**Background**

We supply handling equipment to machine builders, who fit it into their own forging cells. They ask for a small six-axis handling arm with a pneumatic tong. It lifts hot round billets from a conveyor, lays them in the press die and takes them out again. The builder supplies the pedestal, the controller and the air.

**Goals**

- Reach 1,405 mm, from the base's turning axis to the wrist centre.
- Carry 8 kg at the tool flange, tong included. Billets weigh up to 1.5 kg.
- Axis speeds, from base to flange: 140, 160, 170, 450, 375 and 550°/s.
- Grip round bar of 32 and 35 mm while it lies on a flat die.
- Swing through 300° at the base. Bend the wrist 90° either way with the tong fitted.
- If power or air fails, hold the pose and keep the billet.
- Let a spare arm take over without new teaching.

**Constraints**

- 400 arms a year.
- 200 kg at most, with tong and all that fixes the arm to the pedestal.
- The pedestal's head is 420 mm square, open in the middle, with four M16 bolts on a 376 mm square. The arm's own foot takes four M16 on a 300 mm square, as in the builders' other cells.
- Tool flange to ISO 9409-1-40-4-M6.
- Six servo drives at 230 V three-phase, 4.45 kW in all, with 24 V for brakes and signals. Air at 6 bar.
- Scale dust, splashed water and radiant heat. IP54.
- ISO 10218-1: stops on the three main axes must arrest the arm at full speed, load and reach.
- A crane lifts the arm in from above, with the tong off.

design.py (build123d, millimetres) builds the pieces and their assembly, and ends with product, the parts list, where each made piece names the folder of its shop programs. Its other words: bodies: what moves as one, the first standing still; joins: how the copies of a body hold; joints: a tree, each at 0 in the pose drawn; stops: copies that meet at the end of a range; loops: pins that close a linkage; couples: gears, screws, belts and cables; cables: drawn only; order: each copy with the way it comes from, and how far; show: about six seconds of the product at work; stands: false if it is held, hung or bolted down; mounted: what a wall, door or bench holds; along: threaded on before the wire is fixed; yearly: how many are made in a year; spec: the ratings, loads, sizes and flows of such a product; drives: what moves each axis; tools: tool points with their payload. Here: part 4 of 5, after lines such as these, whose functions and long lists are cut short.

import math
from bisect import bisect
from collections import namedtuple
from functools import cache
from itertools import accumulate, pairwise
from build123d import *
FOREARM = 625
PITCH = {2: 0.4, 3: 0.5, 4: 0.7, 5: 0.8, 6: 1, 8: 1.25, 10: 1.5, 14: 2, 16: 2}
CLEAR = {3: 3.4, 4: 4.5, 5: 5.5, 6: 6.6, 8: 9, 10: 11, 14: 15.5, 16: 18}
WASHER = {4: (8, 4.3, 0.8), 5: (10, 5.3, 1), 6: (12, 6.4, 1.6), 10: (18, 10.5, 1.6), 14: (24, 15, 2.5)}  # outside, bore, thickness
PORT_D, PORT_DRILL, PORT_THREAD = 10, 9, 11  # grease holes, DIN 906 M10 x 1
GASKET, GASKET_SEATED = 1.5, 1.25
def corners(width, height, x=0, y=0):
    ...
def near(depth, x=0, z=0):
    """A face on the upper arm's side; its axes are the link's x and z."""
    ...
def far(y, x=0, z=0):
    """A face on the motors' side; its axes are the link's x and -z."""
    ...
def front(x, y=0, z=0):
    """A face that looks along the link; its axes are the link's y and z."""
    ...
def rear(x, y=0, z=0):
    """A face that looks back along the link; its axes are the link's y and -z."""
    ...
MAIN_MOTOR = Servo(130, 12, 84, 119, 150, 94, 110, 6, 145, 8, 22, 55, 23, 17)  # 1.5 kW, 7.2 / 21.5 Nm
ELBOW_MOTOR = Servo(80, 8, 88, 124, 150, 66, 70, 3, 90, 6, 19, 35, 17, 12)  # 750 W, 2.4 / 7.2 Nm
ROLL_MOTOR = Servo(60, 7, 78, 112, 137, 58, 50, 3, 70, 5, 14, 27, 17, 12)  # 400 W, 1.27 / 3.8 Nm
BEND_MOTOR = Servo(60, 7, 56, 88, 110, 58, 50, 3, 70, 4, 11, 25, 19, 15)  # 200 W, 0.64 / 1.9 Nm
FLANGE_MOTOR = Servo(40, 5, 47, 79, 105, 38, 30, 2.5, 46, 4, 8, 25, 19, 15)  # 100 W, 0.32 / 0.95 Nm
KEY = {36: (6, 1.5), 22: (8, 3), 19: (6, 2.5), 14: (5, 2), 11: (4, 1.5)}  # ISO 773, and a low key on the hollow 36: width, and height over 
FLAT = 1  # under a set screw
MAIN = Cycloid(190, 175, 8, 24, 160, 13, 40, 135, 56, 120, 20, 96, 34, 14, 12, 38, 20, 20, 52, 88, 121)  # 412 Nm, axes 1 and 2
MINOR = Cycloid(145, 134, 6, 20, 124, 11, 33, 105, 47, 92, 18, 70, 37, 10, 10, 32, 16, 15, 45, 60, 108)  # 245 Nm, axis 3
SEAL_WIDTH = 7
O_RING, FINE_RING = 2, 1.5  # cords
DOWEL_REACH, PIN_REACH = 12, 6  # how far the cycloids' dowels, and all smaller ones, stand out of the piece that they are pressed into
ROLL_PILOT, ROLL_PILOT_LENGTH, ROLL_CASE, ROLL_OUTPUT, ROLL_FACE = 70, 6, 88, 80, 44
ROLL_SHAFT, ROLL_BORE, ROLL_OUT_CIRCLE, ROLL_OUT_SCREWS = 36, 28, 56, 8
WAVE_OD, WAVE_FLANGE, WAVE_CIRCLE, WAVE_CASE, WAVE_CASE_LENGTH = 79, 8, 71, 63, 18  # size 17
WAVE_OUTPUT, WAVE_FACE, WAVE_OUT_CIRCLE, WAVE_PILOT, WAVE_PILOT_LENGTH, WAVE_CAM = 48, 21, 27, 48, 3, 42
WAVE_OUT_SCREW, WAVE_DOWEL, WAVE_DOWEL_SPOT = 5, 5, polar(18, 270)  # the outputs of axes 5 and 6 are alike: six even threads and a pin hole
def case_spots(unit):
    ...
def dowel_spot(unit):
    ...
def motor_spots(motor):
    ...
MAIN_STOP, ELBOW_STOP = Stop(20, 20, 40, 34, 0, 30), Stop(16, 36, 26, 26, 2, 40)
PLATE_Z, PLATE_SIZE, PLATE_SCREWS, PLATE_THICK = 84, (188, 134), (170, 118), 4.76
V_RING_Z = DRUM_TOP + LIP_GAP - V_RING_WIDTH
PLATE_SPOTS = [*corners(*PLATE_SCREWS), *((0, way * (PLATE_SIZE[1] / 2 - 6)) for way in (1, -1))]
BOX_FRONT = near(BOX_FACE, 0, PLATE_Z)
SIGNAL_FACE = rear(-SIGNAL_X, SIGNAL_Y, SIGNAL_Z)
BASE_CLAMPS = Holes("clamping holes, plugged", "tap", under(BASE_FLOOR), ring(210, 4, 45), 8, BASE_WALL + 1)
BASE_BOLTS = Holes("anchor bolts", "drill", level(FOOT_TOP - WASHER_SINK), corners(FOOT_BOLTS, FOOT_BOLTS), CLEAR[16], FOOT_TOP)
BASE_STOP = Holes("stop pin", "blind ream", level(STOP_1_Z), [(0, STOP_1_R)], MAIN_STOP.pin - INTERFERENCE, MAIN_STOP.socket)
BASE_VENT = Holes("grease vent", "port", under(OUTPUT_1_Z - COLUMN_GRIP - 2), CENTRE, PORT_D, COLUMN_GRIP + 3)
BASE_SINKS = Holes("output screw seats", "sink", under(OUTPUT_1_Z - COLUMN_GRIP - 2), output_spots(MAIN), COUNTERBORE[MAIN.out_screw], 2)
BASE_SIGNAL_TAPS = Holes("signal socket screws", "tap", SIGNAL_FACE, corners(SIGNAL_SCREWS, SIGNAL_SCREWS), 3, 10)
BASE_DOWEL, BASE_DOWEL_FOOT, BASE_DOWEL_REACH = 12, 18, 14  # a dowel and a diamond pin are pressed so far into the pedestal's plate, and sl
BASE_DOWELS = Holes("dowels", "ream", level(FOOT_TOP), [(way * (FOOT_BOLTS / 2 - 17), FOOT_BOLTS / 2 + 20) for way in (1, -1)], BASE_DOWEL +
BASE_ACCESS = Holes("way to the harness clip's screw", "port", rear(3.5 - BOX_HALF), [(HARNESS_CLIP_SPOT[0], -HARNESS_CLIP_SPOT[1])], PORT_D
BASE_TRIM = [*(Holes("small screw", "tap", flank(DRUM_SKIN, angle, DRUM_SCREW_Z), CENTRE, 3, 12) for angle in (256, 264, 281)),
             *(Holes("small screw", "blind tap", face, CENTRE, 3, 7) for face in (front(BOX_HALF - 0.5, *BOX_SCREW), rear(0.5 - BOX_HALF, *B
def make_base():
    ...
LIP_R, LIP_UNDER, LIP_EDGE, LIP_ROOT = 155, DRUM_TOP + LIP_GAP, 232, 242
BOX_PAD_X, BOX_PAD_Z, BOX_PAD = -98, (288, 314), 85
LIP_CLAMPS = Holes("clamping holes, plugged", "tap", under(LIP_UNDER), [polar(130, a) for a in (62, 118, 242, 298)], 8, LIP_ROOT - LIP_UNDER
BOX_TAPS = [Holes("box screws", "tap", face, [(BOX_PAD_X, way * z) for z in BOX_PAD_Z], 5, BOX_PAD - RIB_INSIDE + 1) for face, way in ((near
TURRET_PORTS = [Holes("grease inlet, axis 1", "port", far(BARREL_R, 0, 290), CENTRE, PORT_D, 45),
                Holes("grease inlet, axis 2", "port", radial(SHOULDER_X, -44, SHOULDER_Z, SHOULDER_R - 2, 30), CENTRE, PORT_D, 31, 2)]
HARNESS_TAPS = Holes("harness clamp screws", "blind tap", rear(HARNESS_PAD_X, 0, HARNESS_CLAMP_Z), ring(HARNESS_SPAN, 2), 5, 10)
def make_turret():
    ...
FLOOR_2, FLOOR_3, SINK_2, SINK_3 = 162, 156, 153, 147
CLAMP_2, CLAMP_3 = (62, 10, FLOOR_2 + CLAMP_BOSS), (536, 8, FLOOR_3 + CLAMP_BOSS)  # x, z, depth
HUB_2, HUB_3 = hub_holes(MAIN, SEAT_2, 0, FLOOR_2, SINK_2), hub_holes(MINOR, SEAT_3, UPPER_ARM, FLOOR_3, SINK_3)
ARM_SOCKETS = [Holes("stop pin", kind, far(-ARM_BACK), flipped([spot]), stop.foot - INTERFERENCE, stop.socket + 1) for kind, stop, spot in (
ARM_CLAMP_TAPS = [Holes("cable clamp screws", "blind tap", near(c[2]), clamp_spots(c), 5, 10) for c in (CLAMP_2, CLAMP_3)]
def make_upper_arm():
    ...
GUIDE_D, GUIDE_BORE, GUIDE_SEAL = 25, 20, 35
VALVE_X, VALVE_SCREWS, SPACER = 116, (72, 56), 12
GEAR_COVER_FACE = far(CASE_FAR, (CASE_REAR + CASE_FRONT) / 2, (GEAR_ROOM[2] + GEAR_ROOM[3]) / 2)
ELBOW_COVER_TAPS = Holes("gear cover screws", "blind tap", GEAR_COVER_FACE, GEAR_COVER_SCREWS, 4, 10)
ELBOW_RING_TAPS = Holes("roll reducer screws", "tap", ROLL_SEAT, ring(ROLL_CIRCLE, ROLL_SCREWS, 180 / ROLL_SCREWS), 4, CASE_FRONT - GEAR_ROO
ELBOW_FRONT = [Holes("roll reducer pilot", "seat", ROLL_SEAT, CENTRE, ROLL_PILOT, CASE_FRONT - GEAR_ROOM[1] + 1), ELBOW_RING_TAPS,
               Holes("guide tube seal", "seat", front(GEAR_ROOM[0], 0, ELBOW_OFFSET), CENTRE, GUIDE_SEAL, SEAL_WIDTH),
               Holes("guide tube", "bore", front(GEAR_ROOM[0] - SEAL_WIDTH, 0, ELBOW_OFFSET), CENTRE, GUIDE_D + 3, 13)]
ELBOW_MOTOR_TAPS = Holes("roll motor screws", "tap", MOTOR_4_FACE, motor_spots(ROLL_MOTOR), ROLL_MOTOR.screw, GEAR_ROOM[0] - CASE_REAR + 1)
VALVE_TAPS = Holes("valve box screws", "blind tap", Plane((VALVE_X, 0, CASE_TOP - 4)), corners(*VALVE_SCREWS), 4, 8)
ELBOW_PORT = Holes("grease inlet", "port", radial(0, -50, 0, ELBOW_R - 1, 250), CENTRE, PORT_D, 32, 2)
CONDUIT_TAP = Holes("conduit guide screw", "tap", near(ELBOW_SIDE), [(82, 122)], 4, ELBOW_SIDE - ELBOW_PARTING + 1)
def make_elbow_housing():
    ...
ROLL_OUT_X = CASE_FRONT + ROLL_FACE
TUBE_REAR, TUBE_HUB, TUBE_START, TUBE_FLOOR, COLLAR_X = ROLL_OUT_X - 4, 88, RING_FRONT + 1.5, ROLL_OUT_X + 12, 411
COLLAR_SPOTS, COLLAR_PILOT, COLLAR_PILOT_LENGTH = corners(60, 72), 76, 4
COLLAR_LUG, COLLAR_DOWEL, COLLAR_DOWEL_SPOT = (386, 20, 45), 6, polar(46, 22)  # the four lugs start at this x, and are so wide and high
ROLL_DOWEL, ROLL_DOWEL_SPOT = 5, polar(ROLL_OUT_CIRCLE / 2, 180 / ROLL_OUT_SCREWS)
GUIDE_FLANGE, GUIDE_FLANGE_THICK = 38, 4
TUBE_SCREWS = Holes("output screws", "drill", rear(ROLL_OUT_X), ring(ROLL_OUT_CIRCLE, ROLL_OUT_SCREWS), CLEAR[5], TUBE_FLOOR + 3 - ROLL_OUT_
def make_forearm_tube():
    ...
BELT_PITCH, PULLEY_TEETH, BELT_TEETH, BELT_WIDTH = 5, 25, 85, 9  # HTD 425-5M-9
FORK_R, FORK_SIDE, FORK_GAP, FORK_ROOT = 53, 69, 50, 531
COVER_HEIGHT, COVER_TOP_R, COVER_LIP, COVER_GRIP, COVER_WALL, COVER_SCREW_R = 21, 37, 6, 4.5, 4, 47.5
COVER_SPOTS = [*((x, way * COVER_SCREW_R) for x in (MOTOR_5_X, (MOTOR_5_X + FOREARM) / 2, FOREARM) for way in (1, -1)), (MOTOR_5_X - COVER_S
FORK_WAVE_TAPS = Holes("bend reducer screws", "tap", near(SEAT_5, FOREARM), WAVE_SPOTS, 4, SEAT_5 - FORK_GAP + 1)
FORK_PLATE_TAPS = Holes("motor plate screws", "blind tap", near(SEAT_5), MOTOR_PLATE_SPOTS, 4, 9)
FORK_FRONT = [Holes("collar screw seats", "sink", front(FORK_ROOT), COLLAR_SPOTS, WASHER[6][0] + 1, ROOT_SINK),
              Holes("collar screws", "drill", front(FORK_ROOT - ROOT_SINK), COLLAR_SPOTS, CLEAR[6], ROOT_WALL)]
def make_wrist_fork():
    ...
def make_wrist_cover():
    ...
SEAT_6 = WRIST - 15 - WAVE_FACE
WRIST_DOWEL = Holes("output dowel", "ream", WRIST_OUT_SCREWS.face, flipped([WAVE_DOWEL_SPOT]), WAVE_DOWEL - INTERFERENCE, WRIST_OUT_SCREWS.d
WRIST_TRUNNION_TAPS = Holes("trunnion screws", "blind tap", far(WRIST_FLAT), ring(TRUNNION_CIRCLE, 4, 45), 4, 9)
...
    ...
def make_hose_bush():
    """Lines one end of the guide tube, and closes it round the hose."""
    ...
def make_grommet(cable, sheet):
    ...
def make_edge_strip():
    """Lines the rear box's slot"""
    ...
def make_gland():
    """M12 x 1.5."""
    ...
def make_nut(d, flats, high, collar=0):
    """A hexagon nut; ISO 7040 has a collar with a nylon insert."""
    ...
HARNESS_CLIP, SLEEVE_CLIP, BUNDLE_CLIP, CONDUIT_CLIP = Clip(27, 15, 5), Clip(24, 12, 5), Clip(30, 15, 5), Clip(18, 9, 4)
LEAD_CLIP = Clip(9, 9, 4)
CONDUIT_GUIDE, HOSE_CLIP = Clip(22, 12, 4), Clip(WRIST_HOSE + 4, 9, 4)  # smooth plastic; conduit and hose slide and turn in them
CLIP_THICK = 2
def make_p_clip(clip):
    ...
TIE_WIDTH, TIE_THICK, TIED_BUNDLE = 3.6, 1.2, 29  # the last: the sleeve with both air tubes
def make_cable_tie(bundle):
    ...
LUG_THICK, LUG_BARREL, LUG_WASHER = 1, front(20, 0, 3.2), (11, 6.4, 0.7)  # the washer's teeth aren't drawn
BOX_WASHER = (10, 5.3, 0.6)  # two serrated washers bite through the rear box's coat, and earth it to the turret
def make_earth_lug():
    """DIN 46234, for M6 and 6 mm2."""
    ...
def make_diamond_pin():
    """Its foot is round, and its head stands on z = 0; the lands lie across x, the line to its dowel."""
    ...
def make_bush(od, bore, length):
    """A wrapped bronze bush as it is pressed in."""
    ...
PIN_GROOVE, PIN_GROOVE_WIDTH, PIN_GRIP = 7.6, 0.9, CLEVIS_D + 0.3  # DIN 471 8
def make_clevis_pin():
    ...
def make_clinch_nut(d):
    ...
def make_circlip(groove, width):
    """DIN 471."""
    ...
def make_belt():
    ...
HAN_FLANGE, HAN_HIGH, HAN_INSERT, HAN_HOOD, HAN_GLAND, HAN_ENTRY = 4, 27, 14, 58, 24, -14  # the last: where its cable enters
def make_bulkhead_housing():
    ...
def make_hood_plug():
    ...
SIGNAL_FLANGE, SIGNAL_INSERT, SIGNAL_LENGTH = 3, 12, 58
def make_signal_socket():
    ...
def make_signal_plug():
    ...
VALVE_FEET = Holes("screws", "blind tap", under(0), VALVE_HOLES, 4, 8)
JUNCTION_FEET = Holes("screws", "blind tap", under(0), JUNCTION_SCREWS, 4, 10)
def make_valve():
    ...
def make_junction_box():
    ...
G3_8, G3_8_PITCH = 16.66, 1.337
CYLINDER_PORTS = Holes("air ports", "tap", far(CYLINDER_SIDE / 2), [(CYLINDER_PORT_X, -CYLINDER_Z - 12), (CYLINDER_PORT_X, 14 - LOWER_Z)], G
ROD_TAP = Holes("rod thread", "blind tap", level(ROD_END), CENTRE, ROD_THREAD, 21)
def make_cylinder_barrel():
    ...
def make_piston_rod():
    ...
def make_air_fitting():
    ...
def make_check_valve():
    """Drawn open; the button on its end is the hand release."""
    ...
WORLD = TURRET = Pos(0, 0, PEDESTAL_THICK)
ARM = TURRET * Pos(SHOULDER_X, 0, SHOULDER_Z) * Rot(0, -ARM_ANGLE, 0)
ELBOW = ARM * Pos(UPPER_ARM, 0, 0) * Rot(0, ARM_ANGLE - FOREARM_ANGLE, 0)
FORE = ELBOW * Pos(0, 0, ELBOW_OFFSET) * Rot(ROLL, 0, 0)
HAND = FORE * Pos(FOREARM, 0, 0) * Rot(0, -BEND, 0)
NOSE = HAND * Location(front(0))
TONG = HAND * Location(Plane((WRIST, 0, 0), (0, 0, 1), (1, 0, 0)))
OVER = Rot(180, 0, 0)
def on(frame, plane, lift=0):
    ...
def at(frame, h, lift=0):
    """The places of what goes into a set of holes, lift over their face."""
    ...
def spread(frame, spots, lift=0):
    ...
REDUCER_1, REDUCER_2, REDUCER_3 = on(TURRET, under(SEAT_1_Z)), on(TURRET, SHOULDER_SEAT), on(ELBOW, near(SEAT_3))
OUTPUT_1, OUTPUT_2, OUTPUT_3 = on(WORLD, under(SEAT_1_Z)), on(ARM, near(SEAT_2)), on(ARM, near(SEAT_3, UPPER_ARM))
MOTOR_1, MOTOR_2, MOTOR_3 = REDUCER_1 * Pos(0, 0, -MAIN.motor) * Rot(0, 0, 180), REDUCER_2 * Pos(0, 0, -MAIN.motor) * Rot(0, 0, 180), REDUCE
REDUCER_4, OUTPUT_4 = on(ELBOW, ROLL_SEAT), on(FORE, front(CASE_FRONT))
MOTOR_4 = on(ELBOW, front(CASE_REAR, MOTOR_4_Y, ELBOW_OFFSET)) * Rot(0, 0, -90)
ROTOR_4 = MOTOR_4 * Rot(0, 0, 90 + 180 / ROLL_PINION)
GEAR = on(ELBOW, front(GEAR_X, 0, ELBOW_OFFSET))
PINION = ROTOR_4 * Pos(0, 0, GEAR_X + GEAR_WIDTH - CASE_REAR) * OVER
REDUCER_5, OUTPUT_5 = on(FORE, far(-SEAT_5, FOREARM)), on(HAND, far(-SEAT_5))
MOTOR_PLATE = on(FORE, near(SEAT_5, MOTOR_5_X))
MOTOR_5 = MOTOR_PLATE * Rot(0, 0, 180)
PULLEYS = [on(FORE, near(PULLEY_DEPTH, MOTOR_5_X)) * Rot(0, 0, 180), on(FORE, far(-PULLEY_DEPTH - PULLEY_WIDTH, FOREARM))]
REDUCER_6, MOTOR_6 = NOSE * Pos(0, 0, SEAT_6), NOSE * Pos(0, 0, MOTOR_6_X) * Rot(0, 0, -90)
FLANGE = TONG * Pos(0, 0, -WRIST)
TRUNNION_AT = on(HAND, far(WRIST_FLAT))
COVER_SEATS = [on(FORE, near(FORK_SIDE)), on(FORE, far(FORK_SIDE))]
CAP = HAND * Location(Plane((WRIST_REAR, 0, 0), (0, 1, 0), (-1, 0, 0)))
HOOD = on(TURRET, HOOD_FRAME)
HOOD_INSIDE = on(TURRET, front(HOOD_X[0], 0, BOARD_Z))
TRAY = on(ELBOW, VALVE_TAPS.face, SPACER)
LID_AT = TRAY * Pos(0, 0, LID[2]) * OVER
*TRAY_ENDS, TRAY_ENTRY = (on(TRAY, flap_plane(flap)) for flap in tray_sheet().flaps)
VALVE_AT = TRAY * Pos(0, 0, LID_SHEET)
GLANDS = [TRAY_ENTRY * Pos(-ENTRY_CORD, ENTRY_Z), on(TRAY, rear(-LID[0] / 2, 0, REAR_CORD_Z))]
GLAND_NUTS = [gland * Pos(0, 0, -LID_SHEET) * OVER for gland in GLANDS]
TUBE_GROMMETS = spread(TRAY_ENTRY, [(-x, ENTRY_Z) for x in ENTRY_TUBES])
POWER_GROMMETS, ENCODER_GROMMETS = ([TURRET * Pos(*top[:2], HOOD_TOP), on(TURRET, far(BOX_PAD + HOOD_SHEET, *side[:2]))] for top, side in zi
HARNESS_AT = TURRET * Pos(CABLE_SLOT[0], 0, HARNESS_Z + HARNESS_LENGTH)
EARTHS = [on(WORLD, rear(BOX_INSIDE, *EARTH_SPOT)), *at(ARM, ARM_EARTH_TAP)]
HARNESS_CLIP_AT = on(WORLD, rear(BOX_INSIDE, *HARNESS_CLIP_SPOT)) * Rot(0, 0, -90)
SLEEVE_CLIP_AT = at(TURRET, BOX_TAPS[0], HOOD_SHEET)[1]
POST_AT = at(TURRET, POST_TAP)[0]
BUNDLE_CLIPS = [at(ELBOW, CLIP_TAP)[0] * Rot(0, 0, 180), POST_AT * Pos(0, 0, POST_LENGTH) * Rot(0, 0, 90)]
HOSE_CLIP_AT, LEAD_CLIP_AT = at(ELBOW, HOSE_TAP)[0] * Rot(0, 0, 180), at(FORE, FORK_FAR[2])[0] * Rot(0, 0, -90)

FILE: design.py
HOSE_BUSHES = [on(FORE, rear(ROLL_OUT_X - GUIDE_LENGTH)), on(FORE, front(ROLL_OUT_X + GUIDE_FLANGE_THICK))]
NECK_GROMMET_AT = on(FORE, rear(COLLAR_X - COLLAR_PILOT_LENGTH + HARNESS_GRIP))
SLEEVE_TIES = [on(TURRET, Plane((-44, -218, 235), z_dir=(12, -1, 1))), *(on(ARM, front(x, -173, 7)) * Rot(0, 0, 90) for x in (494, 477))]
GEAR_COVER_AT = on(ELBOW, GEAR_COVER_FACE, GASKET_SEATED)
CONDUIT_GUIDE_AT = at(ELBOW, CONDUIT_TAP)[0] * Rot(0, 0, 240)
CONDUIT_CLIPS = [at(GEAR_COVER_AT, GEAR_CLIP_TAP)[0] * Rot(0, 0, 180), *at(TONG, LOWER_HOLES[2])]
PLATE = on(WORLD, BOX_FRONT, GASKET_SEATED)
HAN = PLATE * Pos(0, 0, PLATE_THICK)
CLAMPS = [on(ARM, near(depth, x, z)) for x, z, depth in (CLAMP_2, CLAMP_3)]
BUFFERS = [*at(WORLD, BASE_STOP), *(at(ARM, h)[0] for h in ARM_SOCKETS)]
HOLE_PLUGS = [*at(WORLD, BASE_CLAMPS), *(place * OVER for place in at(TURRET, LIP_CLAMPS, LIP_UNDER - LIP_EDGE))]
TRIM_SCREWS = [at(WORLD, h)[0] for h in BASE_TRIM]
LID_TRIM_SCREWS = spread(on(TRAY, near(LID[1] / 2)), LID_TRIM)
PORTS = [*at(WORLD, BASE_VENT), *at(TURRET, TURRET_PORTS[0], -1), *at(TURRET, TURRET_PORTS[1]), *at(ARM, HUB_2[2]), *at(ARM, HUB_3[2]), *at(ELBOW, ELBOW_PORT, -1), *at(GEAR_COVER_AT, GEAR_PORTS)]
DRIVES = [(MAIN, MAIN_MOTOR, REDUCER_1, OUTPUT_1, MOTOR_1), (MAIN, MAIN_MOTOR, REDUCER_2, OUTPUT_2, MOTOR_2), (MINOR, ELBOW_MOTOR, REDUCER_3, OUTPUT_3, MOTOR_3)]
MOTORS = [(MAIN_MOTOR, MOTOR_1), (MAIN_MOTOR, MOTOR_2), (ELBOW_MOTOR, MOTOR_3), (ROLL_MOTOR, MOTOR_4), (BEND_MOTOR, MOTOR_5), (FLANGE_MOTOR, MOTOR_6)]
PLUGS = [on(place, plane) for motor, place in MOTORS for plane, _ in sockets(motor)]  # power, then encoder, axis by axis
PLUG_ENDS = [on(on(place, plane), plug_end(motor, d)) for motor, place in MOTORS for plane, d in sockets(motor)]
BOARD_TOP = HOOD_INSIDE * Pos(0, 0, STANDOFF + BOARD_THICK)
TUB = HOOD_INSIDE * Pos(0, 0, HOOD_SHEET)
TUB_TOP = TUB * Pos(0, 0, TUB_FLOOR + TUB_WALL)
LEAD_GROMMET_AT, TRUNK_GROMMET_AT = spread(TUB_TOP, WINDOW_SPOTS, WINDOW_FLANGE)
INSERTS = [on(clamp, front(0)) for clamp in CLAMPS]
SET_SCREWS = [*at(PINION, PINION_SET, 4 + ROLL_MOTOR.shaft / 2 + KEY[ROLL_MOTOR.shaft][1] - PINION_HUB / 2 + 2), *at(GEAR, GEAR_SET, 6 + ROLL_SHAFT / 2 - FLAT - ROLL_GEAR_HUB / 2)]
PULLEY_SCREWS = [p for pulley in PULLEYS for p in at(pulley, PULLEY_SET, 10 + BEND_MOTOR.shaft / 2 + KEY[BEND_MOTOR.shaft][1] - PULLEY_SET.face.origin.X)]
WAVE_SCREW = at(REDUCER_6 * Rot(0, 0, -90), WAVE_SET, 5 + FLANGE_MOTOR.shaft / 2 - FLAT - WAVE_HUB / 2)
FINGERS = on(TONG, near(-FINGER_THICK / 2))
JUNCTION_AT = TONG * Pos(EAR_X, 0, LOWER_TOP) * OVER
CLEVIS_PIN_AT = on(TONG, far(CLEVIS_D / 2, 0, CLEVIS_PIN_Z))
HOOD_SCREWS = [at(TURRET, BOX_TAPS[0], HOOD_SHEET)[0], SLEEVE_CLIP_AT * Pos(0, 0, CLIP_THICK), *at(TURRET, BOX_TAPS[1], HOOD_SHEET + BOX_WASHER[2])]


def placed(piece, places):
    return [place * piece for place in places]


if __name__ == "__main__":
    screw = cache(make_cap_screw)
    assembly = Compound(children=[
        WORLD * make_pedestal_plate(),  # Pedestal plate-1
        WORLD * Pos(*BASE_DOWELS.spots[0], -BASE_DOWEL_FOOT) * make_ring(BASE_DOWEL, 0, BASE_DOWEL_FOOT + BASE_DOWEL_REACH, 1.6),  # Base dowel-1
        WORLD * Pos(*BASE_DOWELS.spots[1]) * make_diamond_pin(),  # Diamond pin-1
        WORLD * make_base(),  # Base-1
        *placed(screw(16, 40), at(WORLD, BASE_BOLTS, 3)),  # Anchor bolt
        *placed(make_ring(30, 17, 3), at(WORLD, BASE_BOLTS)),  # Anchor washer
        WORLD * Pos(0, 0, V_RING_Z) * make_v_ring(),  # V-ring-1
        *placed(make_flush_screw(8, 8), HOLE_PLUGS),  # Hole plug
        at(WORLD, BASE_ACCESS)[0] * make_flush_screw(PORT_D, 8),  # Access plug-1
        *placed(screw(3, 6, True), TRIM_SCREWS + LID_TRIM_SCREWS),  # Trim screw
        *placed(make_earth_lug(), EARTHS),  # Earth lug
        *placed(make_ring(*LUG_WASHER), (lug * Pos(0, 0, LUG_THICK) for lug in EARTHS)),  # Earth washer
        *placed(screw(6, 10), (lug * Pos(0, 0, LUG_THICK + LUG_WASHER[2]) for lug in EARTHS)),  # Earth screw
        HARNESS_CLIP_AT * make_p_clip(HARNESS_CLIP),  # Harness clip-1
        POST_AT * make_post(CLIP_POST),  # Clip post-1
        *placed(make_p_clip(BUNDLE_CLIP), BUNDLE_CLIPS),  # Bundle clip
        *placed(screw(5, 10), (clip * Pos(0, 0, CLIP_THICK) for clip in (HARNESS_CLIP_AT, *BUNDLE_CLIPS))),  # Clip screw
        on(WORLD, BOX_FRONT, (GASKET_SEATED - GASKET) / 2) * make_plate_gasket(),  # Plate gasket-1
        PLATE * make_connector_plate(),  # Connector plate-1
        *placed(screw(4, 12, True), spread(HAN, PLATE_SPOTS)),  # Plate screw
        HAN * make_bulkhead_housing(),  # Bulkhead housing-1
        *placed(screw(4, 8), spread(HAN, HAN_TAPS.spots, HAN_FLANGE)),  # Housing screw
        HAN * make_hood_plug(),  # Hood plug-1
        on(WORLD, SIGNAL_FACE) * make_signal_socket(),  # Signal socket-1
        *placed(screw(3, 8), at(WORLD, BASE_SIGNAL_TAPS, SIGNAL_FLANGE)),  # Socket screw
        on(WORLD, SIGNAL_FACE) * make_signal_plug(),  # Signal plug-1
        TURRET * make_turret(),  # Turret-1
        *placed(make_cycloid_case(MAIN), (REDUCER_1, REDUCER_2)),  # Main reducer case
        *placed(make_cycloid_output(MAIN), (OUTPUT_1, OUTPUT_2)),  # Main reducer output
        *placed(make_input_gear(MAIN, MAIN_MOTOR), (MOTOR_1, MOTOR_2)),  # Main input gear
        *placed(screw(6, 70), (m * Pos(0, 0, MAIN.motor + MAIN.reach) for m in (MOTOR_1, MOTOR_2))),  # Main gear screw
        *placed(screw(8, 40), (p for r in (REDUCER_1, REDUCER_2) for p in spread(r, case_spots(MAIN), MAIN.flange))),  # Main case screw
        *placed(screw(14, 35), (*at(WORLD, BASE_SINKS, -BASE_SINKS.depth), *at(ARM, HUB_2[1][1], SINK_2 - FLOOR_2 + WASHER[14][2]))),  # Main output screw
        *placed(make_ring(*WASHER[14]), at(ARM, HUB_2[1][1], SINK_2 - FLOOR_2)),  # Main output washer
        *placed(make_pin(MAIN.dowel, 2 * DOWEL_REACH), (output * Pos(*dowel_spot(MAIN), MAIN.face - DOWEL_REACH) for output in (OUTPUT_1, OUTPUT_2))),  # Main dowel
        *placed(make_o_ring(MAIN.pilot - 2 * GROOVE_DEEP), (r * Pos(0, 0, -MAIN.pilot_length / 2) for r in (REDUCER_1, REDUCER_2))),  # Main pilot ring
        *placed(make_o_ring(FACE_RING), (output * Pos(0, 0, u.face - GROOVE_DEEP / 2) for u, _, _, output, _ in DRIVES)),  # Output ring
        *placed(make_lip_seal(MAIN.hub, MAIN.seal), (m * Pos(0, 0, MAIN_MOTOR.pilot_length + 1 + SEAL_WIDTH) * OVER for m in (MOTOR_1, MOTOR_2))),  # Main lip seal
        *placed(make_stator(MAIN_MOTOR), (MOTOR_1, MOTOR_2)),  # Main motor stator
        *placed(make_rotor(MAIN_MOTOR), (MOTOR_1, MOTOR_2)),  # Main motor rotor
        *placed(make_brake(MAIN_MOTOR), (MOTOR_1, MOTOR_2)),  # Main motor brake
        *placed(make_encoder(MAIN_MOTOR), (MOTOR_1, MOTOR_2)),  # Main motor encoder
        *placed(screw(8, 25), (p for m in (MOTOR_1, MOTOR_2) for p in spread(m * OVER, motor_spots(MAIN_MOTOR), MAIN_MOTOR.flange))),  # Main motor screw
        *placed(make_plug(MAIN_MOTOR.power), PLUGS[0:4:2]),  # Large plug
        *placed(make_plug(ELBOW_MOTOR.power), PLUGS[4:8:2]),  # Middle plug
        *placed(make_flat_plug(BEND_MOTOR.power), PLUGS[8::2]),  # Small plug
        *placed(make_plug(MAIN_MOTOR.signal), PLUGS[1:4:2]),  # Large encoder plug
        *placed(make_plug(ELBOW_MOTOR.signal), PLUGS[5:8:2]),  # Middle encoder plug
        *placed(make_flat_plug(BEND_MOTOR.signal), PLUGS[9::2]),  # Small encoder plug
        *placed(make_flush_screw(PORT_D, 8), PORTS),  # Grease plug
        *placed(make_buffer(MAIN_STOP), BUFFERS[:2]),  # Stop buffer
        *placed(make_pin(MAIN_STOP.pin, MAIN_STOP.socket + MAIN_STOP.height), (b * Pos(0, 0, -MAIN_STOP.socket) for b in BUFFERS[:2])),  # Stop pin
        BUFFERS[2] * Pos(0, 0, ELBOW_STOP.root) * make_buffer(ELBOW_STOP),  # Elbow stop buffer-1
        BUFFERS[2] * make_elbow_stop_pin(),  # Elbow stop pin-1
        HOOD * make_rear_box(),  # Rear box-1
        *placed(screw(5, 12, True), HOOD_SCREWS),  # Box screw
        *placed(make_ring(*BOX_WASHER), at(TURRET, BOX_TAPS[1], HOOD_SHEET)),  # Box washer
        *placed(make_grommet(10, HOOD_SHEET), POWER_GROMMETS),  # Power grommet
        *placed(make_grommet(6, HOOD_SHEET), ENCODER_GROMMETS),  # Encoder grommet
        on(TURRET, near(BOX_PAD + HOOD_SHEET, *HOOD_SLOT[:2])) * make_edge_strip(),  # Grommet strip-1
        HARNESS_AT * make_harness_grommet(),  # Harness grommet-1
        on(TURRET, HARNESS_TAPS.face) * Rot(0, 0, 90) * make_harness_clamp(),  # Harness clamp-1
        *placed(screw(5, 12), at(TURRET, HARNESS_TAPS, HARNESS_SADDLE.sheet)),  # Harness screw
        SLEEVE_CLIP_AT * make_p_clip(SLEEVE_CLIP),  # Sleeve clip-1
        *placed(make_ring(4.2, 3, STANDOFF), spread(HOOD_INSIDE, corners(*BOARD_HOLES))),  # Standoff
        HOOD_INSIDE * Pos(0, 0, STANDOFF) * make_battery_board(),  # Battery board-1

        *placed(make_post(COVER_POST), spread(BOARD_TOP, corners(*BOARD_HOLES))),  # Board post
        TUB * Pos(0, 0, FOAM_SEATED - FOAM) * make_board_gasket(),  # Board gasket-1
        TUB * make_board_cover(),  # Board cover-1
        TRUNK_GROMMET_AT * OVER * make_trunk_grommet(),  # Trunk grommet-1
        LEAD_GROMMET_AT * OVER * make_lead_grommet(),  # Lead grommet-1
        *placed(screw(3, 8), spread(TUB_TOP, corners(*BOARD_HOLES))),  # Board screw
        ARM * make_upper_arm(),  # Upper arm-1
        *placed(make_cable_clamp(), CLAMPS),  # Cable clamp
        *placed(make_clamp_insert(), (insert * Pos(0, 0, -ARM_SADDLE.width / 2) for insert in INSERTS)),  # Clamp insert
        *placed(screw(5, 10), (p for h in ARM_CLAMP_TAPS for p in at(ARM, h, ARM_SADDLE.sheet))),  # Clamp screw
        *placed(make_cable_tie(TIED_BUNDLE), SLEEVE_TIES),  # Sleeve tie
        ELBOW * make_elbow_housing(),  # Elbow housing-1
        REDUCER_3 * make_cycloid_case(MINOR),  # Elbow reducer case-1
        OUTPUT_3 * make_cycloid_output(MINOR),  # Elbow reducer output-1
        MOTOR_3 * make_input_gear(MINOR, ELBOW_MOTOR),  # Elbow input gear-1
        MOTOR_3 * Pos(0, 0, MINOR.motor + MINOR.reach) * screw(5, 55),  # Elbow gear screw-1
        *placed(screw(6, 35), spread(REDUCER_3, case_spots(MINOR), MINOR.flange)),  # Elbow case screw
        *placed(screw(10, 30), at(ARM, HUB_3[1][1], SINK_3 - FLOOR_3 + WASHER[10][2])),  # Elbow output screw
        *placed(make_ring(*WASHER[10]), at(ARM, HUB_3[1][1], SINK_3 - FLOOR_3)),  # Elbow output washer
        OUTPUT_3 * Pos(*dowel_spot(MINOR), MINOR.face - DOWEL_REACH) * make_pin(MINOR.dowel, 2 * DOWEL_REACH),  # Elbow dowel-1
        REDUCER_3 * Pos(0, 0, -MINOR.pilot_length / 2) * make_o_ring(MINOR.pilot - 2 * GROOVE_DEEP),  # Elbow pilot ring-1
        MOTOR_3 * Pos(0, 0, ELBOW_MOTOR.pilot_length + 1 + SEAL_WIDTH) * OVER * make_lip_seal(MINOR.hub, MINOR.seal),  # Elbow lip seal-1
        MOTOR_3 * make_stator(ELBOW_MOTOR),  # Elbow motor stator-1
        MOTOR_3 * make_rotor(ELBOW_MOTOR),  # Elbow motor rotor-1
        MOTOR_3 * make_brake(ELBOW_MOTOR),  # Elbow motor brake-1
        MOTOR_3 * make_encoder(ELBOW_MOTOR),  # Elbow motor encoder-1
        *placed(screw(6, 18), spread(MOTOR_3 * OVER, motor_spots(ELBOW_MOTOR), ELBOW_MOTOR.flange)),  # Elbow motor screw
        MOTOR_4 * make_stator(ROLL_MOTOR),  # Roll motor stator-1
        ROTOR_4 * make_rotor(ROLL_MOTOR),  # Roll motor rotor-1
        MOTOR_4 * make_brake(ROLL_MOTOR),  # Roll motor brake-1
        MOTOR_4 * make_encoder(ROLL_MOTOR),  # Roll motor encoder-1
        MOTOR_4 * Pos(0, 0, -FINE_DEEP / 2) * make_o_ring(face_ring(ROLL_MOTOR.pilot), FINE_RING),  # Roll motor ring-1
        *placed(screw(5, 16), at(ELBOW, ELBOW_MOTOR_TAPS, ROLL_MOTOR.flange)),  # Roll motor screw
        PINION * make_roll_pinion(),  # Roll pinion-1
        GEAR * make_roll_gear(),  # Roll gear-1
        *placed(make_flush_screw(4, 6), SET_SCREWS),  # Gear set screw
        REDUCER_4 * make_roll_case(),  # Roll reducer case-1
        OUTPUT_4 * make_roll_output(),  # Roll reducer output-1
        REDUCER_4 * make_roll_input(),  # Roll wave generator-1
        REDUCER_4 * Pos(0, 0, -ROLL_PILOT_LENGTH / 2) * make_o_ring(ROLL_PILOT - 2 * GROOVE_DEEP),  # Roll pilot ring-1
        OUTPUT_4 * Pos(*ROLL_DOWEL_SPOT, ROLL_FACE - PIN_REACH) * make_pin(ROLL_DOWEL, 2 * PIN_REACH),  # Roll dowel-1
        REDUCER_4 * make_forearm_ring(),  # Forearm ring-1
        *placed(screw(4, 30), at(ELBOW, ELBOW_RING_TAPS, RING_GRIP)),  # Ring screw
        on(ELBOW, ELBOW_FRONT[2].face) * OVER * make_lip_seal(GUIDE_D, GUIDE_SEAL),  # Guide lip seal-1
        on(FORE, front(ROLL_OUT_X)) * make_guide_tube(),  # Guide tube-1
        *placed(make_hose_bush(), HOSE_BUSHES),  # Hose bush
        on(ELBOW, GEAR_COVER_FACE, (GASKET_SEATED - GASKET) / 2) * make_gear_gasket(),  # Gear gasket-1
        GEAR_COVER_AT * make_gear_cover(),  # Gear cover-1
        *placed(screw(4, 14), at(ELBOW, ELBOW_COVER_TAPS, GASKET_SEATED + GEAR_COVER_THICK)),  # Gear cover screw
        *placed(make_ring(10, CLEAR[4], SPACER), at(ELBOW, VALVE_TAPS)),  # Spacer
        TRAY * make_valve_tray(),  # Valve tray-1
        *placed(screw(4, 20), at(ELBOW, VALVE_TAPS, SPACER + LID_SHEET)),  # Tray screw
        *placed(make_clinch_nut(4), (p * OVER for end in TRAY_ENDS for p in spread(end, LID_SCREWS, -LID_SHEET))),  # Clinch nut
        VALVE_AT * make_valve(),  # Valve-1
        *placed(screw(4, 8, True), spread(TRAY * OVER, VALVE_HOLES)),  # Valve screw
        LID_AT * make_valve_box(),  # Valve box-1
        *placed(make_clinch_nut(3), (p * Pos(0, 0, -LID_SHEET) * OVER for p in LID_TRIM_SCREWS)),  # Trim nut
        *placed(screw(4, 8, True), (p for end in TRAY_ENDS for p in spread(end, LID_SCREWS, LID_SHEET))),  # Lid screw
        *placed(make_grommet(AIR_TUBE, LID_SHEET), TUBE_GROMMETS),  # Tube grommet
        *placed(make_gland(), GLANDS),  # Cable gland
        *placed(make_nut(12, 15, 3), GLAND_NUTS),  # Gland nut
        *placed(make_p_clip(CONDUIT_CLIP), CONDUIT_CLIPS),  # Conduit clip
        CONDUIT_GUIDE_AT * make_p_clip(CONDUIT_GUIDE),  # Conduit guide-1
        *placed(screw(4, 10), (clip * Pos(0, 0, CLIP_THICK) for clip in (*CONDUIT_CLIPS, CONDUIT_GUIDE_AT))),  # Conduit screw
        HOSE_CLIP_AT * make_p_clip(HOSE_CLIP),  # Hose clip-1
        LEAD_CLIP_AT * make_p_clip(LEAD_CLIP),  # Lead clip-1
        *placed(screw(4, 10), (clip * Pos(0, 0, CLIP_THICK) for clip in (HOSE_CLIP_AT, LEAD_CLIP_AT))),  # Lead clip screw
        FORE * make_forearm_tube(),  # Forearm tube-1
        *placed(make_washer_screw(5, 20), spread(on(FORE, front(TUBE_FLOOR)), TUBE_SCREWS.spots)),  # Tube screw
        FORE * make_wrist_fork(),  # Wrist fork-1
        on(FORE, front(COLLAR_X - PIN_REACH)) * Pos(*COLLAR_DOWEL_SPOT) * make_pin(COLLAR_DOWEL, 2 * PIN_REACH),  # Collar dowel-1
        *placed(make_ring(*WASHER[6]), at(FORE, FORK_FRONT[1])),  # Collar washer
        *placed(screw(6, 130), at(FORE, FORK_FRONT[1], WASHER[6][2])),  # Collar screw
        NECK_GROMMET_AT * make_neck_grommet(),  # Neck grommet-1
        NECK_GROMMET_AT * Pos(0, 0, HARNESS_GRIP + HOSE_SOCKET[1] / 2) * make_cable_tie(HOSE_SOCKET[0] - 2 * HARNESS_SQUEEZE),  # Hose tie-1
        MOTOR_PLATE * make_motor_plate(),  # Motor plate-1
        *placed(screw(4, 12), at(FORE, FORK_PLATE_TAPS, MOTOR_PLATE_THICK)),  # Motor plate screw
        MOTOR_5 * make_stator(BEND_MOTOR),  # Bend motor stator-1
        MOTOR_5 * make_rotor(BEND_MOTOR),  # Bend motor rotor-1
        MOTOR_5 * make_brake(BEND_MOTOR),  # Bend motor brake-1
        MOTOR_5 * make_encoder(BEND_MOTOR),  # Bend motor encoder-1
        *placed(screw(4, 12), spread(MOTOR_5 * OVER, motor_spots(BEND_MOTOR), BEND_MOTOR.flange)),  # Bend motor screw
        *placed(make_pulley(), PULLEYS),  # Pulley
        *placed(make_flush_screw(3, 10), PULLEY_SCREWS),  # Pulley set screw
        on(FORE, near(PULLEY_DEPTH + (PULLEY_WIDTH - BELT_WIDTH) / 2)) * make_belt(),  # Belt-1
        REDUCER_5 * make_wave_case(False),  # Bend reducer case-1
        OUTPUT_5 * make_wave_output(),  # Bend reducer output-1
        at(HAND, WRIST_DOWEL, PIN_REACH - 16)[0] * make_pin(WAVE_DOWEL, 16),  # Bend dowel-1
        REDUCER_5 * make_wave_generator(True),  # Bend wave generator-1
        *placed(screw(4, 16), at(FORE, FORK_WAVE_TAPS, WAVE_FLANGE)),  # Bend case screw
        *placed(make_washer_screw(WAVE_OUT_SCREW, 20), at(HAND, WRIST_SINKS, -WRIST_SINKS.depth)),  # Bend output screw
        *placed(make_cover_gasket(), (seat * Pos(0, 0, (GASKET_SEATED - GASKET) / 2) for seat in COVER_SEATS)),  # Cover gasket
        *placed(make_wrist_cover(), (seat * Pos(0, 0, GASKET_SEATED) for seat in COVER_SEATS)),  # Wrist cover
        *placed(screw(4, 12), (p for seat in COVER_SEATS for p in spread(seat, COVER_SPOTS, GASKET_SEATED + COVER_GRIP))),  # Cover screw
        HAND * make_wrist_body(),  # Wrist body-1
        TRUNNION_AT * make_trunnion(),  # Trunnion-1
        TRUNNION_AT * make_trunnion_grommet(),  # Trunnion grommet-1
        *placed(screw(4, 16), at(HAND, WRIST_TRUNNION_TAPS, TRUNNION_GRIP)),  # Trunnion screw
        TRUNNION_AT * Pos(0, 0, TRUNNION_SHOULDER) * make_inner_ring(),  # Bearing inner ring-1
        on(FORE, far(FORK_GAP, FOREARM)) * make_outer_ring(),  # Bearing outer ring-1
        TRUNNION_AT * Pos(0, 0, CIRCLIP_Z) * make_circlip(CIRCLIP_GROOVE, CIRCLIP_WIDTH),  # Circlip-1
        CAP * make_wrist_cap(),  # Wrist cap-1
        *placed(screw(4, 18), at(HAND, WRIST_CAP_TAPS, CAP_GRIP)),  # Cap screw
        NOSE * make_motor_flange(),  # Motor flange-1
        MOTOR_6 * make_stator(FLANGE_MOTOR),  # Flange motor stator-1
        MOTOR_6 * make_rotor(FLANGE_MOTOR),  # Flange motor rotor-1
        MOTOR_6 * make_brake(FLANGE_MOTOR),  # Flange motor brake-1
        MOTOR_6 * make_encoder(FLANGE_MOTOR),  # Flange motor encoder-1
        MOTOR_6 * Pos(0, 0, -FINE_DEEP / 2) * make_o_ring(face_ring(FLANGE_MOTOR.pilot), FINE_RING),  # Flange motor ring-1
        at(NOSE, KEY_PLUG, -0.5)[0] * make_flush_screw(4, 6),  # Key hole plug-1
        *placed(screw(4, 12), at(NOSE, MOTOR_FLANGE_TAPS, FLANGE_MOTOR.flange)),  # Flange motor screw
        REDUCER_6 * make_wave_case(True),  # Flange reducer case-1
        REDUCER_6 * Pos(0, 0, FINE_DEEP / 2 - WAVE_FLANGE) * make_o_ring(face_ring(WAVE_PILOT), FINE_RING),  # Flange reducer ring-1
        FLANGE * Pos(0, 0, SEAT_6) * make_wave_output(),  # Flange reducer output-1
        FLANGE * Pos(*WAVE_DOWEL_SPOT, FLANGE_SEAT - PIN_REACH) * make_pin(WAVE_DOWEL, 16),  # Flange dowel-1
        REDUCER_6 * Rot(0, 0, -90) * make_wave_generator(False),  # Flange wave generator-1
        *placed(make_flush_screw(3, 5), WAVE_SCREW),  # Hub set screw
        NOSE * make_nose_ring(),  # Nose ring-1
        *placed(screw(4, 40), at(NOSE, NOSE_HOLES)),  # Nose screw
        FLANGE * make_output_hub(),  # Output hub-1
        *placed(make_low_screw(WAVE_OUT_SCREW, 10), at(FLANGE, HUB_HOLES[1])),  # Hub screw
        FLANGE * make_tool_flange(),  # Tool flange-1
        *placed(screw(3, 8), at(FLANGE, FLANGE_HOLES[1])),  # Flange screw
        TONG * make_upper_disc(),  # Upper disc-1
        TONG * Pos(*ISO_PIN_SPOT[0], CYLINDER_Z - 12) * make_ring(ISO_PIN, 0, 12, 0.6),  # Flange pin-1
        *placed(make_flush_screw(6, 12, 13.4), at(TONG, UPPER_SCREWS)),  # Adapter screw
        TONG * make_cylinder_barrel(),  # Cylinder barrel-1
        TONG * make_piston_rod(),  # Piston rod-1
        at(TONG, CYLINDER_PORTS)[0] * make_air_fitting(),  # Air fitting-1
        at(TONG, CYLINDER_PORTS)[1] * make_check_valve(),  # Check valve-1
        *placed(screw(10, 100), spread(TONG, CYLINDER_SPOTS, FRAME_Z)),  # Cylinder screw
        *placed(make_nut(10, 16, 8.4, 3), spread(TONG * OVER, CYLINDER_SPOTS, DISC_RECESS)),  # Cylinder nut
        TONG * make_lower_disc(),  # Lower disc-1
        JUNCTION_AT * make_junction_box(),  # Junction box-1
        *placed(screw(4, 16), spread(JUNCTION_AT * OVER, JUNCTION_SCREWS, LOWER_THICK)),  # Junction screw
        TONG * make_tong_frame(),  # Tong frame-1
        *placed(make_flush_screw(6, 20, 13.4), at(TONG, LOWER_HOLES[0])),  # Frame screw
        TONG * make_clevis(),  # Clevis-1
        *placed(make_bush(*GUIDE_BUSH), (TONG * Pos(0, 0, BUSH_Z + k * GUIDE_BUSH[2]) for k in (1, 0))),  # Guide bush
        CLEVIS_PIN_AT * make_clevis_pin(),  # Clevis pin-1
        CLEVIS_PIN_AT * Pos(0, 0, -PIN_GRIP - PIN_GROOVE_WIDTH) * make_circlip(PIN_GROOVE, PIN_GROOVE_WIDTH),  # Pin circlip-1
        on(TONG, near(-15, *PIVOT)) * make_ring(PIVOT_D, 0, 30, 1),  # Pivot pin-1
        on(TONG, near(-PIVOT_BUSH[2] / 2, *PIVOT)) * make_bush(*PIVOT_BUSH),  # Pivot bush-1
        at(TONG, PIVOT_SET, -1)[0] * make_flush_screw(4, 12),  # Pivot set screw-1
        FINGERS * make_moving_finger(),  # Moving finger-1
        FINGERS * Pos(0, 0, (FINGER_THICK - FINGER_SLOT) / 2) * make_fixed_finger(),  # Fixed finger-1
        at(TONG, FRAME_DRILLED[1])[0] * screw(6, 20),  # Finger screw-1
        *placed(make_ring(FINGER_PIN_D, 0, 30, 0.6), spread(on(TONG, near(-15)), FINGER_PINS)),  # Finger pin
    ])

# ---------------------------------------------------------------- the product
ORANGE, BLACK = "#ee7c3a paint", "#1e1f22 paint"
IRON, ALLOY, BAR, SHEET, LIGHT_SHEET = "ductile iron", "aluminium A356", "aluminium 6061-T6", "steel DC01", "aluminium 5052-H32"


def made(name, material, finish):
    return {name: {"folder": name.lower().replace(" ", "_"), "material": material, "finish": finish}}


def part(name, bought, grams, finish="steel", material="steel", **more):
    return {name: {"bought": bought, "grams": grams, "finish": finish, "material": material, **more}}


def stock(bought, *names, finish="blackened steel"):
    return {name: {"bought": bought, "finish": finish} for name in names}


def servo(name, m, rating, grams):
    bought = f"AC servo motor {m.side} mm, {rating}, with 24 V holding brake, shaft seal, {'O-ring groove, ' * (m in RINGED)}thermal protector and 17-bit multi-turn encoder"
    power, signal = ([thread(True, d, 1, plane, 0, 0.6 * d)] if round_plugged(m) else threads(flat_screws(plane, d)) for plane, d in sockets(m))
    return {**part(f"{name} stator", bought, round(0.55 * grams), BLACK), **part(f"{name} rotor", bought, round(0.25 * grams), **({"threads": threads(shaft_tap(m))} if m.shaft > 15 else {})),
            **part(f"{name} brake", bought, round(0.15 * grams), BLACK, **({"threads": power} if round_plugged(m) else {})),
            **part(f"{name} encoder", bought, round(0.05 * grams), "#3a3c42 paint", "aluminium", threads=signal if round_plugged(m) else power + signal)}


def plug(name, d, rating, grams):
    return part(name, f"keyed plug M{d} x 1 with cable gland, IP65, {rating}", grams, "black plastic", "PA6", threads=[thread(False, d, 1, Plane.XY, 0, 0.7 * d)])


def flat_plug(name, width, rating, grams):
    screws = [thread(True, 2, PITCH[2], Plane((*spot, 0)), 0, -FLAT_SCREW) for spot in flat_screws(Plane.XY, width).spots]
    return part(name, f"flat angled servo plug, keyed, with cable seal and two captive screws, IP67, {rating}", grams, "black plastic", "PA6", threads=screws)


def dowel(name, d, length):
    return part(name, f"hardened dowel pin ISO 8734 {d} x {length}", round(0.006 * d * d * length, 1))


def washer_screw(name, d, length, grams):
    return part(name, f"socket cap screw with captive hardened washer ISO 10644 M{d} x {length}, 12.9", grams, "blackened steel", threads=[thread(True, d, PITCH[d], Plane.XY, 0, WASHER[d][2] - length)])


def post(name, p, grams, finish):
    return part(name, f"hexagon spacer M{p.screw} x {p.length}, male and female", grams, finish, threads=[thread(True, p.screw, PITCH[p.screw], Plane.XY, 0, -p.stud), *threads(post_tap(p))])


def buffer(name, stop, grams):
    return part(name, f"urethane buffer sleeve {stop.sleeve} x {stop.pin} x {stop.height - stop.root}, 90 Shore A", grams, "black rubber", "rubber")


def grommet(name, cable, sheet):
    return part(name, f"rubber grommet, bore {cable}, for a {cable + 2 * GROMMET_WALL} hole in {sheet} mm sheet", 1, "black rubber", "rubber")


def p_clip(name, clip):
    return part(name, f"rubber-lined cable clamp DIN 3016 {clip.bore} x {clip.width}", round(clip.bore * clip.width / 25), "blackened steel")


def cycloid(name, u, bought, grams):
    return {**part(f"{name} reducer case", bought, round(0.42 * grams), ORANGE), **part(f"{name} reducer output", bought, round(0.54 * grams), threads=threads(output_taps(u))), **part(f"{name} input gear", bought, round(0.04 * grams))}


def strain_wave(name, bought, grams, taps, **more):
    return {**part(f"{name} reducer case", bought, round(0.45 * grams)), **part(f"{name} reducer output", bought, round(0.35 * grams), threads=threads(taps)), **part(f"{name} wave generator", bought, round(0.2 * grams), **more)}


POWER_CONNECTOR = "heavy-duty connector size 16B with gasket, locking levers and cable gland, 72 poles and earth, 250 V 10 A"
SIGNAL_CONNECTOR = "round bayonet connector, 12 poles, 24 V 5 A: flange socket with gasket, and plug with cable gland"

CYLINDER = "compact air cylinder, CDQ2B80 pattern, bore 80, stroke 15, double-acting, 10 bar, FKM seals, with magnet and two switches"
WAVE_PATTERN = "output with six M5 on 27 and a 5 pin hole"
PIECES = {
    **made("Pedestal plate", "mild steel S235", BLACK), **made("Base", IRON, BLACK), **made("Turret", IRON, ORANGE),
    **{k: v for name in ("Upper arm", "Elbow housing", "Forearm tube", "Wrist fork", "Wrist cover", "Wrist body", "Wrist cap") for k, v in made(name, ALLOY, ORANGE).items()},
    **made("Forearm ring", BAR, ORANGE), **made("Nose ring", BAR, ORANGE), **made("Motor flange", BAR, "aluminium"), **made("Pulley", BAR, "aluminium"),
    **made("Guide tube", "steel C45", "steel"), **made("Trunnion", "steel C45", "steel"), **made("Tool flange", "alloy steel 42CrMo4", "blackened steel"),
    **made("Output hub", "alloy steel 42CrMo4", "blackened steel"), **made("Elbow stop pin", "mild steel S235", "blackened steel"), **made("Harness clamp", SHEET, "zinc steel"),
    **made("Roll pinion", "alloy steel 42CrMo4", "steel"), **made("Roll gear", "alloy steel 42CrMo4", "steel"),
    **made("Rear box", SHEET, ORANGE), **made("Valve box", LIGHT_SHEET, "#2c2f36 paint"), **made("Valve tray", LIGHT_SHEET, "#2c2f36 paint"), **made("Cable clamp", "stainless steel 304", "stainless steel"),
    **made("Connector plate", "mild steel S235", BLACK), **made("Gear cover", LIGHT_SHEET, ORANGE), **made("Motor plate", "mild steel S235", "zinc steel"),
    **made("Plate gasket", "rubber NBR", "black rubber"), **made("Gear gasket", "rubber NBR", "black rubber"), **made("Cover gasket", "rubber NBR", "black rubber"),
    **{k: v for name in ("Harness grommet", "Neck grommet", "Trunnion grommet", "Clamp insert", "Lead grommet", "Trunk grommet") for k, v in made(name, "rubber NBR", "black rubber").items()},
    **made("Board cover", "PA12", "grey plastic"), **made("Board gasket", "foam", "black foam"),
    **made("Battery board", "FR4", "green plastic"), **made("Upper disc", BAR, "aluminium"), **made("Lower disc", BAR, "aluminium"),
    **made("Tong frame", "steel C45", "blackened steel"), **made("Fixed finger", "steel C45", "blackened steel"), **made("Moving finger", "steel C45", "blackened steel"), **made("Clevis", "steel C45", "steel"),
    **servo("Main motor", MAIN_MOTOR, "1.5 kW, 7.2 Nm, 3,500 rpm at most", 7600), **servo("Elbow motor", ELBOW_MOTOR, "750 W, 2.4 Nm, 5,000 rpm at most", 3100), **servo("Roll motor", ROLL_MOTOR, "400 W, 1.27 Nm, 5,000 rpm at most", 1700),
    **servo("Bend motor", BEND_MOTOR, "200 W, 0.64 Nm, 5,000 rpm at most", 1300), **servo("Flange motor", FLANGE_MOTOR, "100 W, 0.32 Nm, 5,000 rpm at most", 650),
    **plug("Large plug", MAIN_MOTOR.power, "motor and brake, 630 V 30 A", 60), **plug("Middle plug", ELBOW_MOTOR.power, "motor and brake, 630 V 14 A", 30), **flat_plug("Small plug", BEND_MOTOR.power, "motor and brake, 6 poles, 250 V 6 A", 15),
    **plug("Large encoder plug", MAIN_MOTOR.signal, "12 poles, 60 V 3 A", 28), **plug("Middle encoder plug", ELBOW_MOTOR.signal, "A-coded, 8 poles, 30 V 2 A", 14), **flat_plug("Small encoder plug", BEND_MOTOR.signal, "6 poles and screen, 30 V 1.5 A", 5),
    **cycloid("Main", MAIN, "cycloidal reducer size 40, 121:1, 412 Nm, with main bearings and input gear", 9500), **cycloid("Elbow", MINOR, "cycloidal reducer size 25, 108:1, 245 Nm, with main bearings and input gear", 4800),
    **strain_wave("Roll", "strain wave reducer size 25, 50:1, keyed hollow shaft, sealed, with crossed roller bearing", 1500, ROLL_OUTPUT_TAPS),
    **strain_wave("Bend", f"strain wave reducer size 17, high-torque, 80:1, 29 Nm rated, 56 Nm peak, keyed input shaft, sealed, with crossed roller bearing, {WAVE_PATTERN}", 720, WAVE_OUTPUT_TAPS),
    **strain_wave("Flange", f"strain wave reducer size 17, 50:1, for a motor shaft, with output seal, O-ring groove and crossed roller bearing, {WAVE_PATTERN}", 680, WAVE_OUTPUT_TAPS, threads=threads(WAVE_SET._replace(depth=(WAVE_HUB - FLANGE_MOTOR.shaft) / 2))),
    **part("Bearing inner ring", "ball bearing 61812-2RS C3, 60 x 78 x 10", 50), **part("Bearing outer ring", "ball bearing 61812-2RS C3, 60 x 78 x 10", 60),
    **part("Circlip", "circlip DIN 471 60 x 2", 13, "blackened steel", "spring steel", flexible=True), **part("Pin circlip", "circlip DIN 471 8 x 0.8", 0.2, "blackened steel", "spring steel", flexible=True),
    **part("Guide bush", "wrapped bronze bush ISO 3547 22 x 25 x 20, graphite-filled", 18, "bronze", "bronze"), **part("Pivot bush", "wrapped bronze bush ISO 3547 10 x 12 x 12, graphite-filled", 3.5, "bronze", "bronze"),
    **dowel("Pivot pin", PIVOT_D, 30), **part("Clevis pin", "hardened clevis pin 8 x 22 with head and circlip groove", 12), **part("Diamond pin", "hardened and ground diamond dowel pin 12 x 32, foot m6, head g6", 21),
    **part("Belt", "toothed belt HTD 425-5M-9", 15, "black rubber", "rubber"),
    **part("Main lip seal", "shaft seal DIN 3760 38 x 52 x 7 FKM", 12, "brown rubber", "rubber FKM"), **part("Elbow lip seal", "shaft seal DIN 3760 32 x 45 x 7 FKM", 9, "brown rubber", "rubber FKM"),
    **part("Guide lip seal", "shaft seal DIN 3760 25 x 35 x 7 NBR", 6, "black rubber", "rubber NBR"),
    **stock("ORING 157x2", "Main pilot ring", finish="black rubber"), **stock("ORING 121x2", "Elbow pilot ring", finish="black rubber"), **stock("ORING 44x2", "Output ring", finish="black rubber"),
    **stock("ORING 67x2", "Roll pilot ring", finish="black rubber"), **stock("ORING 53x1.5", "Roll motor ring", finish="black rubber"),
    **stock("ORING 51x1.5", "Flange reducer ring", finish="black rubber"), **stock("ORING 33x1.5", "Flange motor ring", finish="black rubber"),
    **part("V-ring", "V-ring seal VL-275 NBR", 40, "black rubber", "rubber NBR"), **part("Hose bush", "split flanged bush 14.5 x 20 x 10", 2, "black plastic", "PA6"),
    **dowel("Main dowel", MAIN.dowel, 2 * DOWEL_REACH), **dowel("Elbow dowel", MINOR.dowel, 2 * DOWEL_REACH), **dowel("Roll dowel", ROLL_DOWEL, 2 * PIN_REACH),
    **dowel("Collar dowel", COLLAR_DOWEL, 2 * PIN_REACH), **dowel("Bend dowel", WAVE_DOWEL, 16), **dowel("Flange dowel", WAVE_DOWEL, 16),
    **part("Main output washer", "hardened washer ISO 7092 14, 300 HV", 5.4, ORANGE), **part("Elbow output washer", "hardened washer ISO 7092 10, 300 HV", 2.1, ORANGE), **stock("ISO7089 M6", "Collar washer"),
    **washer_screw("Tube screw", 5, 20, 4.5), **washer_screw("Bend output screw", WAVE_OUT_SCREW, 20, 4.5), **post("Clip post", CLIP_POST, 34, "blackened steel"), **post("Board post", COVER_POST, 4, "zinc steel"),
    **{k: v for name, finish in (("Grease plug", ORANGE), ("Access plug", BLACK)) for k, v in part(name, "screw plug DIN 906 M10 x 1", 3, finish, threads=[thread(True, PORT_D, 1, Plane.XY, 0, -8)]).items()},
    **buffer("Stop buffer", MAIN_STOP, 21), **buffer("Elbow stop buffer", ELBOW_STOP, 15), **stock("ISO2338 20x70", "Stop pin", finish="steel"),
    **part("Hub screw", "low head socket cap screw DIN 7984 M5 x 10, 10.9", 2.5, "blackened steel", threads=[thread(True, WAVE_OUT_SCREW, PITCH[WAVE_OUT_SCREW], Plane.XY, 0, -10)]),
    **part("Hose tie", "cable tie 3.6 wide", 0.5, "black plastic", "PA6", flexible=True), **part("Sleeve tie", "cable tie 3.6 wide", 0.6, "black plastic", "PA6", flexible=True),
    **part("Box washer", "serrated lock washer DIN 6798 A 5.3", 0.3, "zinc steel", "spring steel"),
    **grommet("Power grommet", 10, 2), **grommet("Encoder grommet", 6, 2), **grommet("Tube grommet", AIR_TUBE, 1.5), **part("Grommet strip", "self-adhesive grommet strip for 2 mm sheet", 1, "black plastic", "PVC"),
    **p_clip("Harness clip", HARNESS_CLIP), **p_clip("Sleeve clip", SLEEVE_CLIP), **p_clip("Bundle clip", BUNDLE_CLIP), **p_clip("Conduit clip", CONDUIT_CLIP),
    **part("Hose clip", "plastic cable clamp 18 x 9, unlined", 2, "black plastic", "PA6"), **p_clip("Lead clip", LEAD_CLIP), **part("Conduit guide", "plastic cable clamp 22 x 12, unlined", 3, "black plastic", "PA6"),
    **stock("GLAND M12", "Cable gland", finish="grey plastic"), **part("Gland nut", "gland lock nut M12 x 1.5", 2, "nickel", "brass", threads=[thread(False, 12, 1.5, Plane.XY, 0, 3)]),
    **part("Earth lug", "earth ring terminal DIN 46234 6-6", 2, "tin", "copper"), **part("Earth washer", "serrated lock washer DIN 6798 A 6.4", 0.4, "zinc steel", "spring steel"),
    **part("Spacer", "round spacer 10 x 4.5 x 12", 2, "aluminium", "aluminium"),
    **part("Bulkhead housing", POWER_CONNECTOR, 260, "#b9bab8 paint", "aluminium"),
    **part("Hood plug", POWER_CONNECTOR, 330, "#b9bab8 paint", "aluminium"),
    **part("Signal socket", SIGNAL_CONNECTOR, 35, "aluminium", "aluminium"),
    **part("Signal plug", SIGNAL_CONNECTOR, 50, "aluminium", "aluminium"),
    **part("Valve", "5/2 solenoid valve 24 V 2 W, 8 bar, spring return, IP65, on a base with inlet check, common exhaust, push-in ports and gasketed terminal chamber with two cable seals", 160, "aluminium", "aluminium", threads=threads(VALVE_FEET)),
    **part("Junction box", "sensor junction box, three M8 sockets, 24 V", 60, "#cfc8ae plastic", "PA6", threads=threads(JUNCTION_FEET)),
    **part("Cylinder barrel", CYLINDER, 940, "aluminium", "aluminium", threads=threads(CYLINDER_PORTS, G3_8_PITCH)),
    **part("Piston rod", CYLINDER, 400, "chrome", threads=threads(ROD_TAP)),
    **part("Air fitting", "push-in run tee G3/8 with seal, for 6 mm tube", 30, "#3f7fd0 plastic", "brass", threads=[thread(True, G3_8, G3_8_PITCH, Plane.XY, 0, -6)]),
    **part("Check valve", "pilot-operated check valve G3/8 with hand release, FKM seals and push-in ports for 6 mm tube", 70, "nickel", "brass", threads=[thread(True, G3_8, G3_8_PITCH, Plane.XY, 0, -6)]),
    **stock("ISO4762 M16x40", "Anchor bolt"), **stock("ISO2338 12x32", "Base dowel", finish="steel"), **stock("ISO7089 M16", "Anchor washer", finish="zinc steel"),
    **stock("ISO4762 M14x35", "Main output screw", finish=ORANGE), **stock("ISO4762 M10x30", "Elbow output screw", finish=ORANGE), **stock("ISO4762 M8x40", "Main case screw", finish=ORANGE),
    **stock("ISO4762 M6x35", "Elbow case screw", finish=ORANGE), **stock("ISO4762 M10x100", "Cylinder screw"), **stock("ISO7040 M10", "Cylinder nut", finish="zinc steel"), **stock("ISO4762 M8x25", "Main motor screw"),
    **stock("ISO4762 M6x70", "Main gear screw"), **stock("ISO4762 M6x130", "Collar screw"), **stock("ISO4762 M6x20", "Finger screw"), **stock("ISO4762 M6x18", "Elbow motor screw"),
    **stock("ISO4762 M5x55", "Elbow gear screw"), **stock("ISO4762 M5x16", "Roll motor screw"), **stock("ISO4762 M5x10", "Clamp screw", "Clip screw", finish="zinc steel"),
    **stock("ISO4762 M4x40", "Nose screw"), **stock("ISO4762 M4x30", "Ring screw"), **stock("ISO4762 M4x20", "Tray screw"), **stock("ISO4762 M4x18", "Cap screw"),
    **stock("ISO4762 M4x16", "Bend case screw", "Trunnion screw", "Junction screw"), **stock("ISO4762 M4x14", "Gear cover screw"),
    **stock("ISO4762 M4x12", "Cover screw", "Motor plate screw", "Bend motor screw", "Flange motor screw"), **stock("ISO4762 M3x8", "Flange screw"), **stock("ISO4762 M5x12", "Harness screw", finish="zinc steel"),
    **stock("ISO4762 M6x10", "Earth screw", finish="zinc steel"), **stock("ISO4762 M4x10", "Conduit screw", "Lead clip screw"),
    **stock("ISO4762 M4x8", "Housing screw", finish="zinc steel"), **stock("ISO4762 M3x8", "Socket screw", "Board screw", finish="zinc steel"), **stock("ISO7380 M3x6", "Trim screw", finish="zinc steel"),
    **stock("ISO7380 M4x12", "Plate screw", finish="zinc steel"), **stock("ISO7380 M5x12", "Box screw"), **stock("ISO7380 M4x8", "Valve screw", "Lid screw"),
    **stock("ISO10642 M6x12", "Adapter screw"), **stock("ISO10642 M6x20", "Frame screw"),
    **stock("ISO4026 M4x12", "Pivot set screw"), **stock("ISO4026 M4x6", "Gear set screw", "Key hole plug"), **stock("ISO4026 M8x8", "Hole plug"), **stock("ISO4026 M3x10", "Pulley set screw"), **stock("ISO4026 M3x5", "Hub set screw"),
    **stock("ISO2338 6x12", "Flange pin", finish="steel"), **stock("ISO2338 6x30", "Finger pin", finish="steel"),
    **stock("CLINCH M4", "Clinch nut", finish="zinc steel"), **stock("CLINCH M3", "Trim nut", finish="zinc steel"), **stock("STANDOFF M3x8", "Standoff", finish="zinc steel"),
}
PIECES["Clevis"]["threads"] = [thread(True, ROD_THREAD, PITCH[ROD_THREAD], Plane.XY, ROD_END - STUD_RELIEF[1], ROD_END - STUD_LENGTH)]


def some(name, first=1, last=None):
    """Copies by number: some("Pin", 4) is Pin-1 to Pin-4, some("Pin", 5, 8) is Pin-5 to Pin-8."""
    return [f"{name}-{k}" for k in (range(first, last + 1) if last else range(1, first + 1))]


def one(*names):
    return [f"{name}-1" for name in names]


def fixed(name, k=1):
    return [f"{name} {what}-{k}" for what in ("stator", "brake", "encoder")]


def point(frame, x=0, y=0, z=0):
    return [round(v, 3) for v in (frame * Pos(x, y, z)).position]


def along(frame, x=0, y=0, z=1):
    return [round(v, 6) for v in (frame * Pos(x, y, z)).position - frame.position]


def hinge(name, base, moves, frame, limits=None):
    return {"name": name, "type": "hinge", "on": base, "moves": moves, "at": point(frame), "axis": along(frame), **({"range": list(limits)} if limits else {})}


def put(copies, frame, travel, way=(0, 0, 1)):
    """These come from where that way of the frame points."""
    return {"put": [copies] if isinstance(copies, str) else copies, "from": along(frame, *way), "travel": travel}


def aside(copy, frame, *moves):
    """It leaves its place by these moves in that frame."""
    return {"put": [copy], "path": [along(frame, *move) for move in moves]}


def group(name, first, *steps):
    return {"group": name, "steps": [{"put": first}, *steps]}


BACK = (0, 0, -1)


def stretched(*copies):
    return {"put": list(copies), "in_place": "opened"}
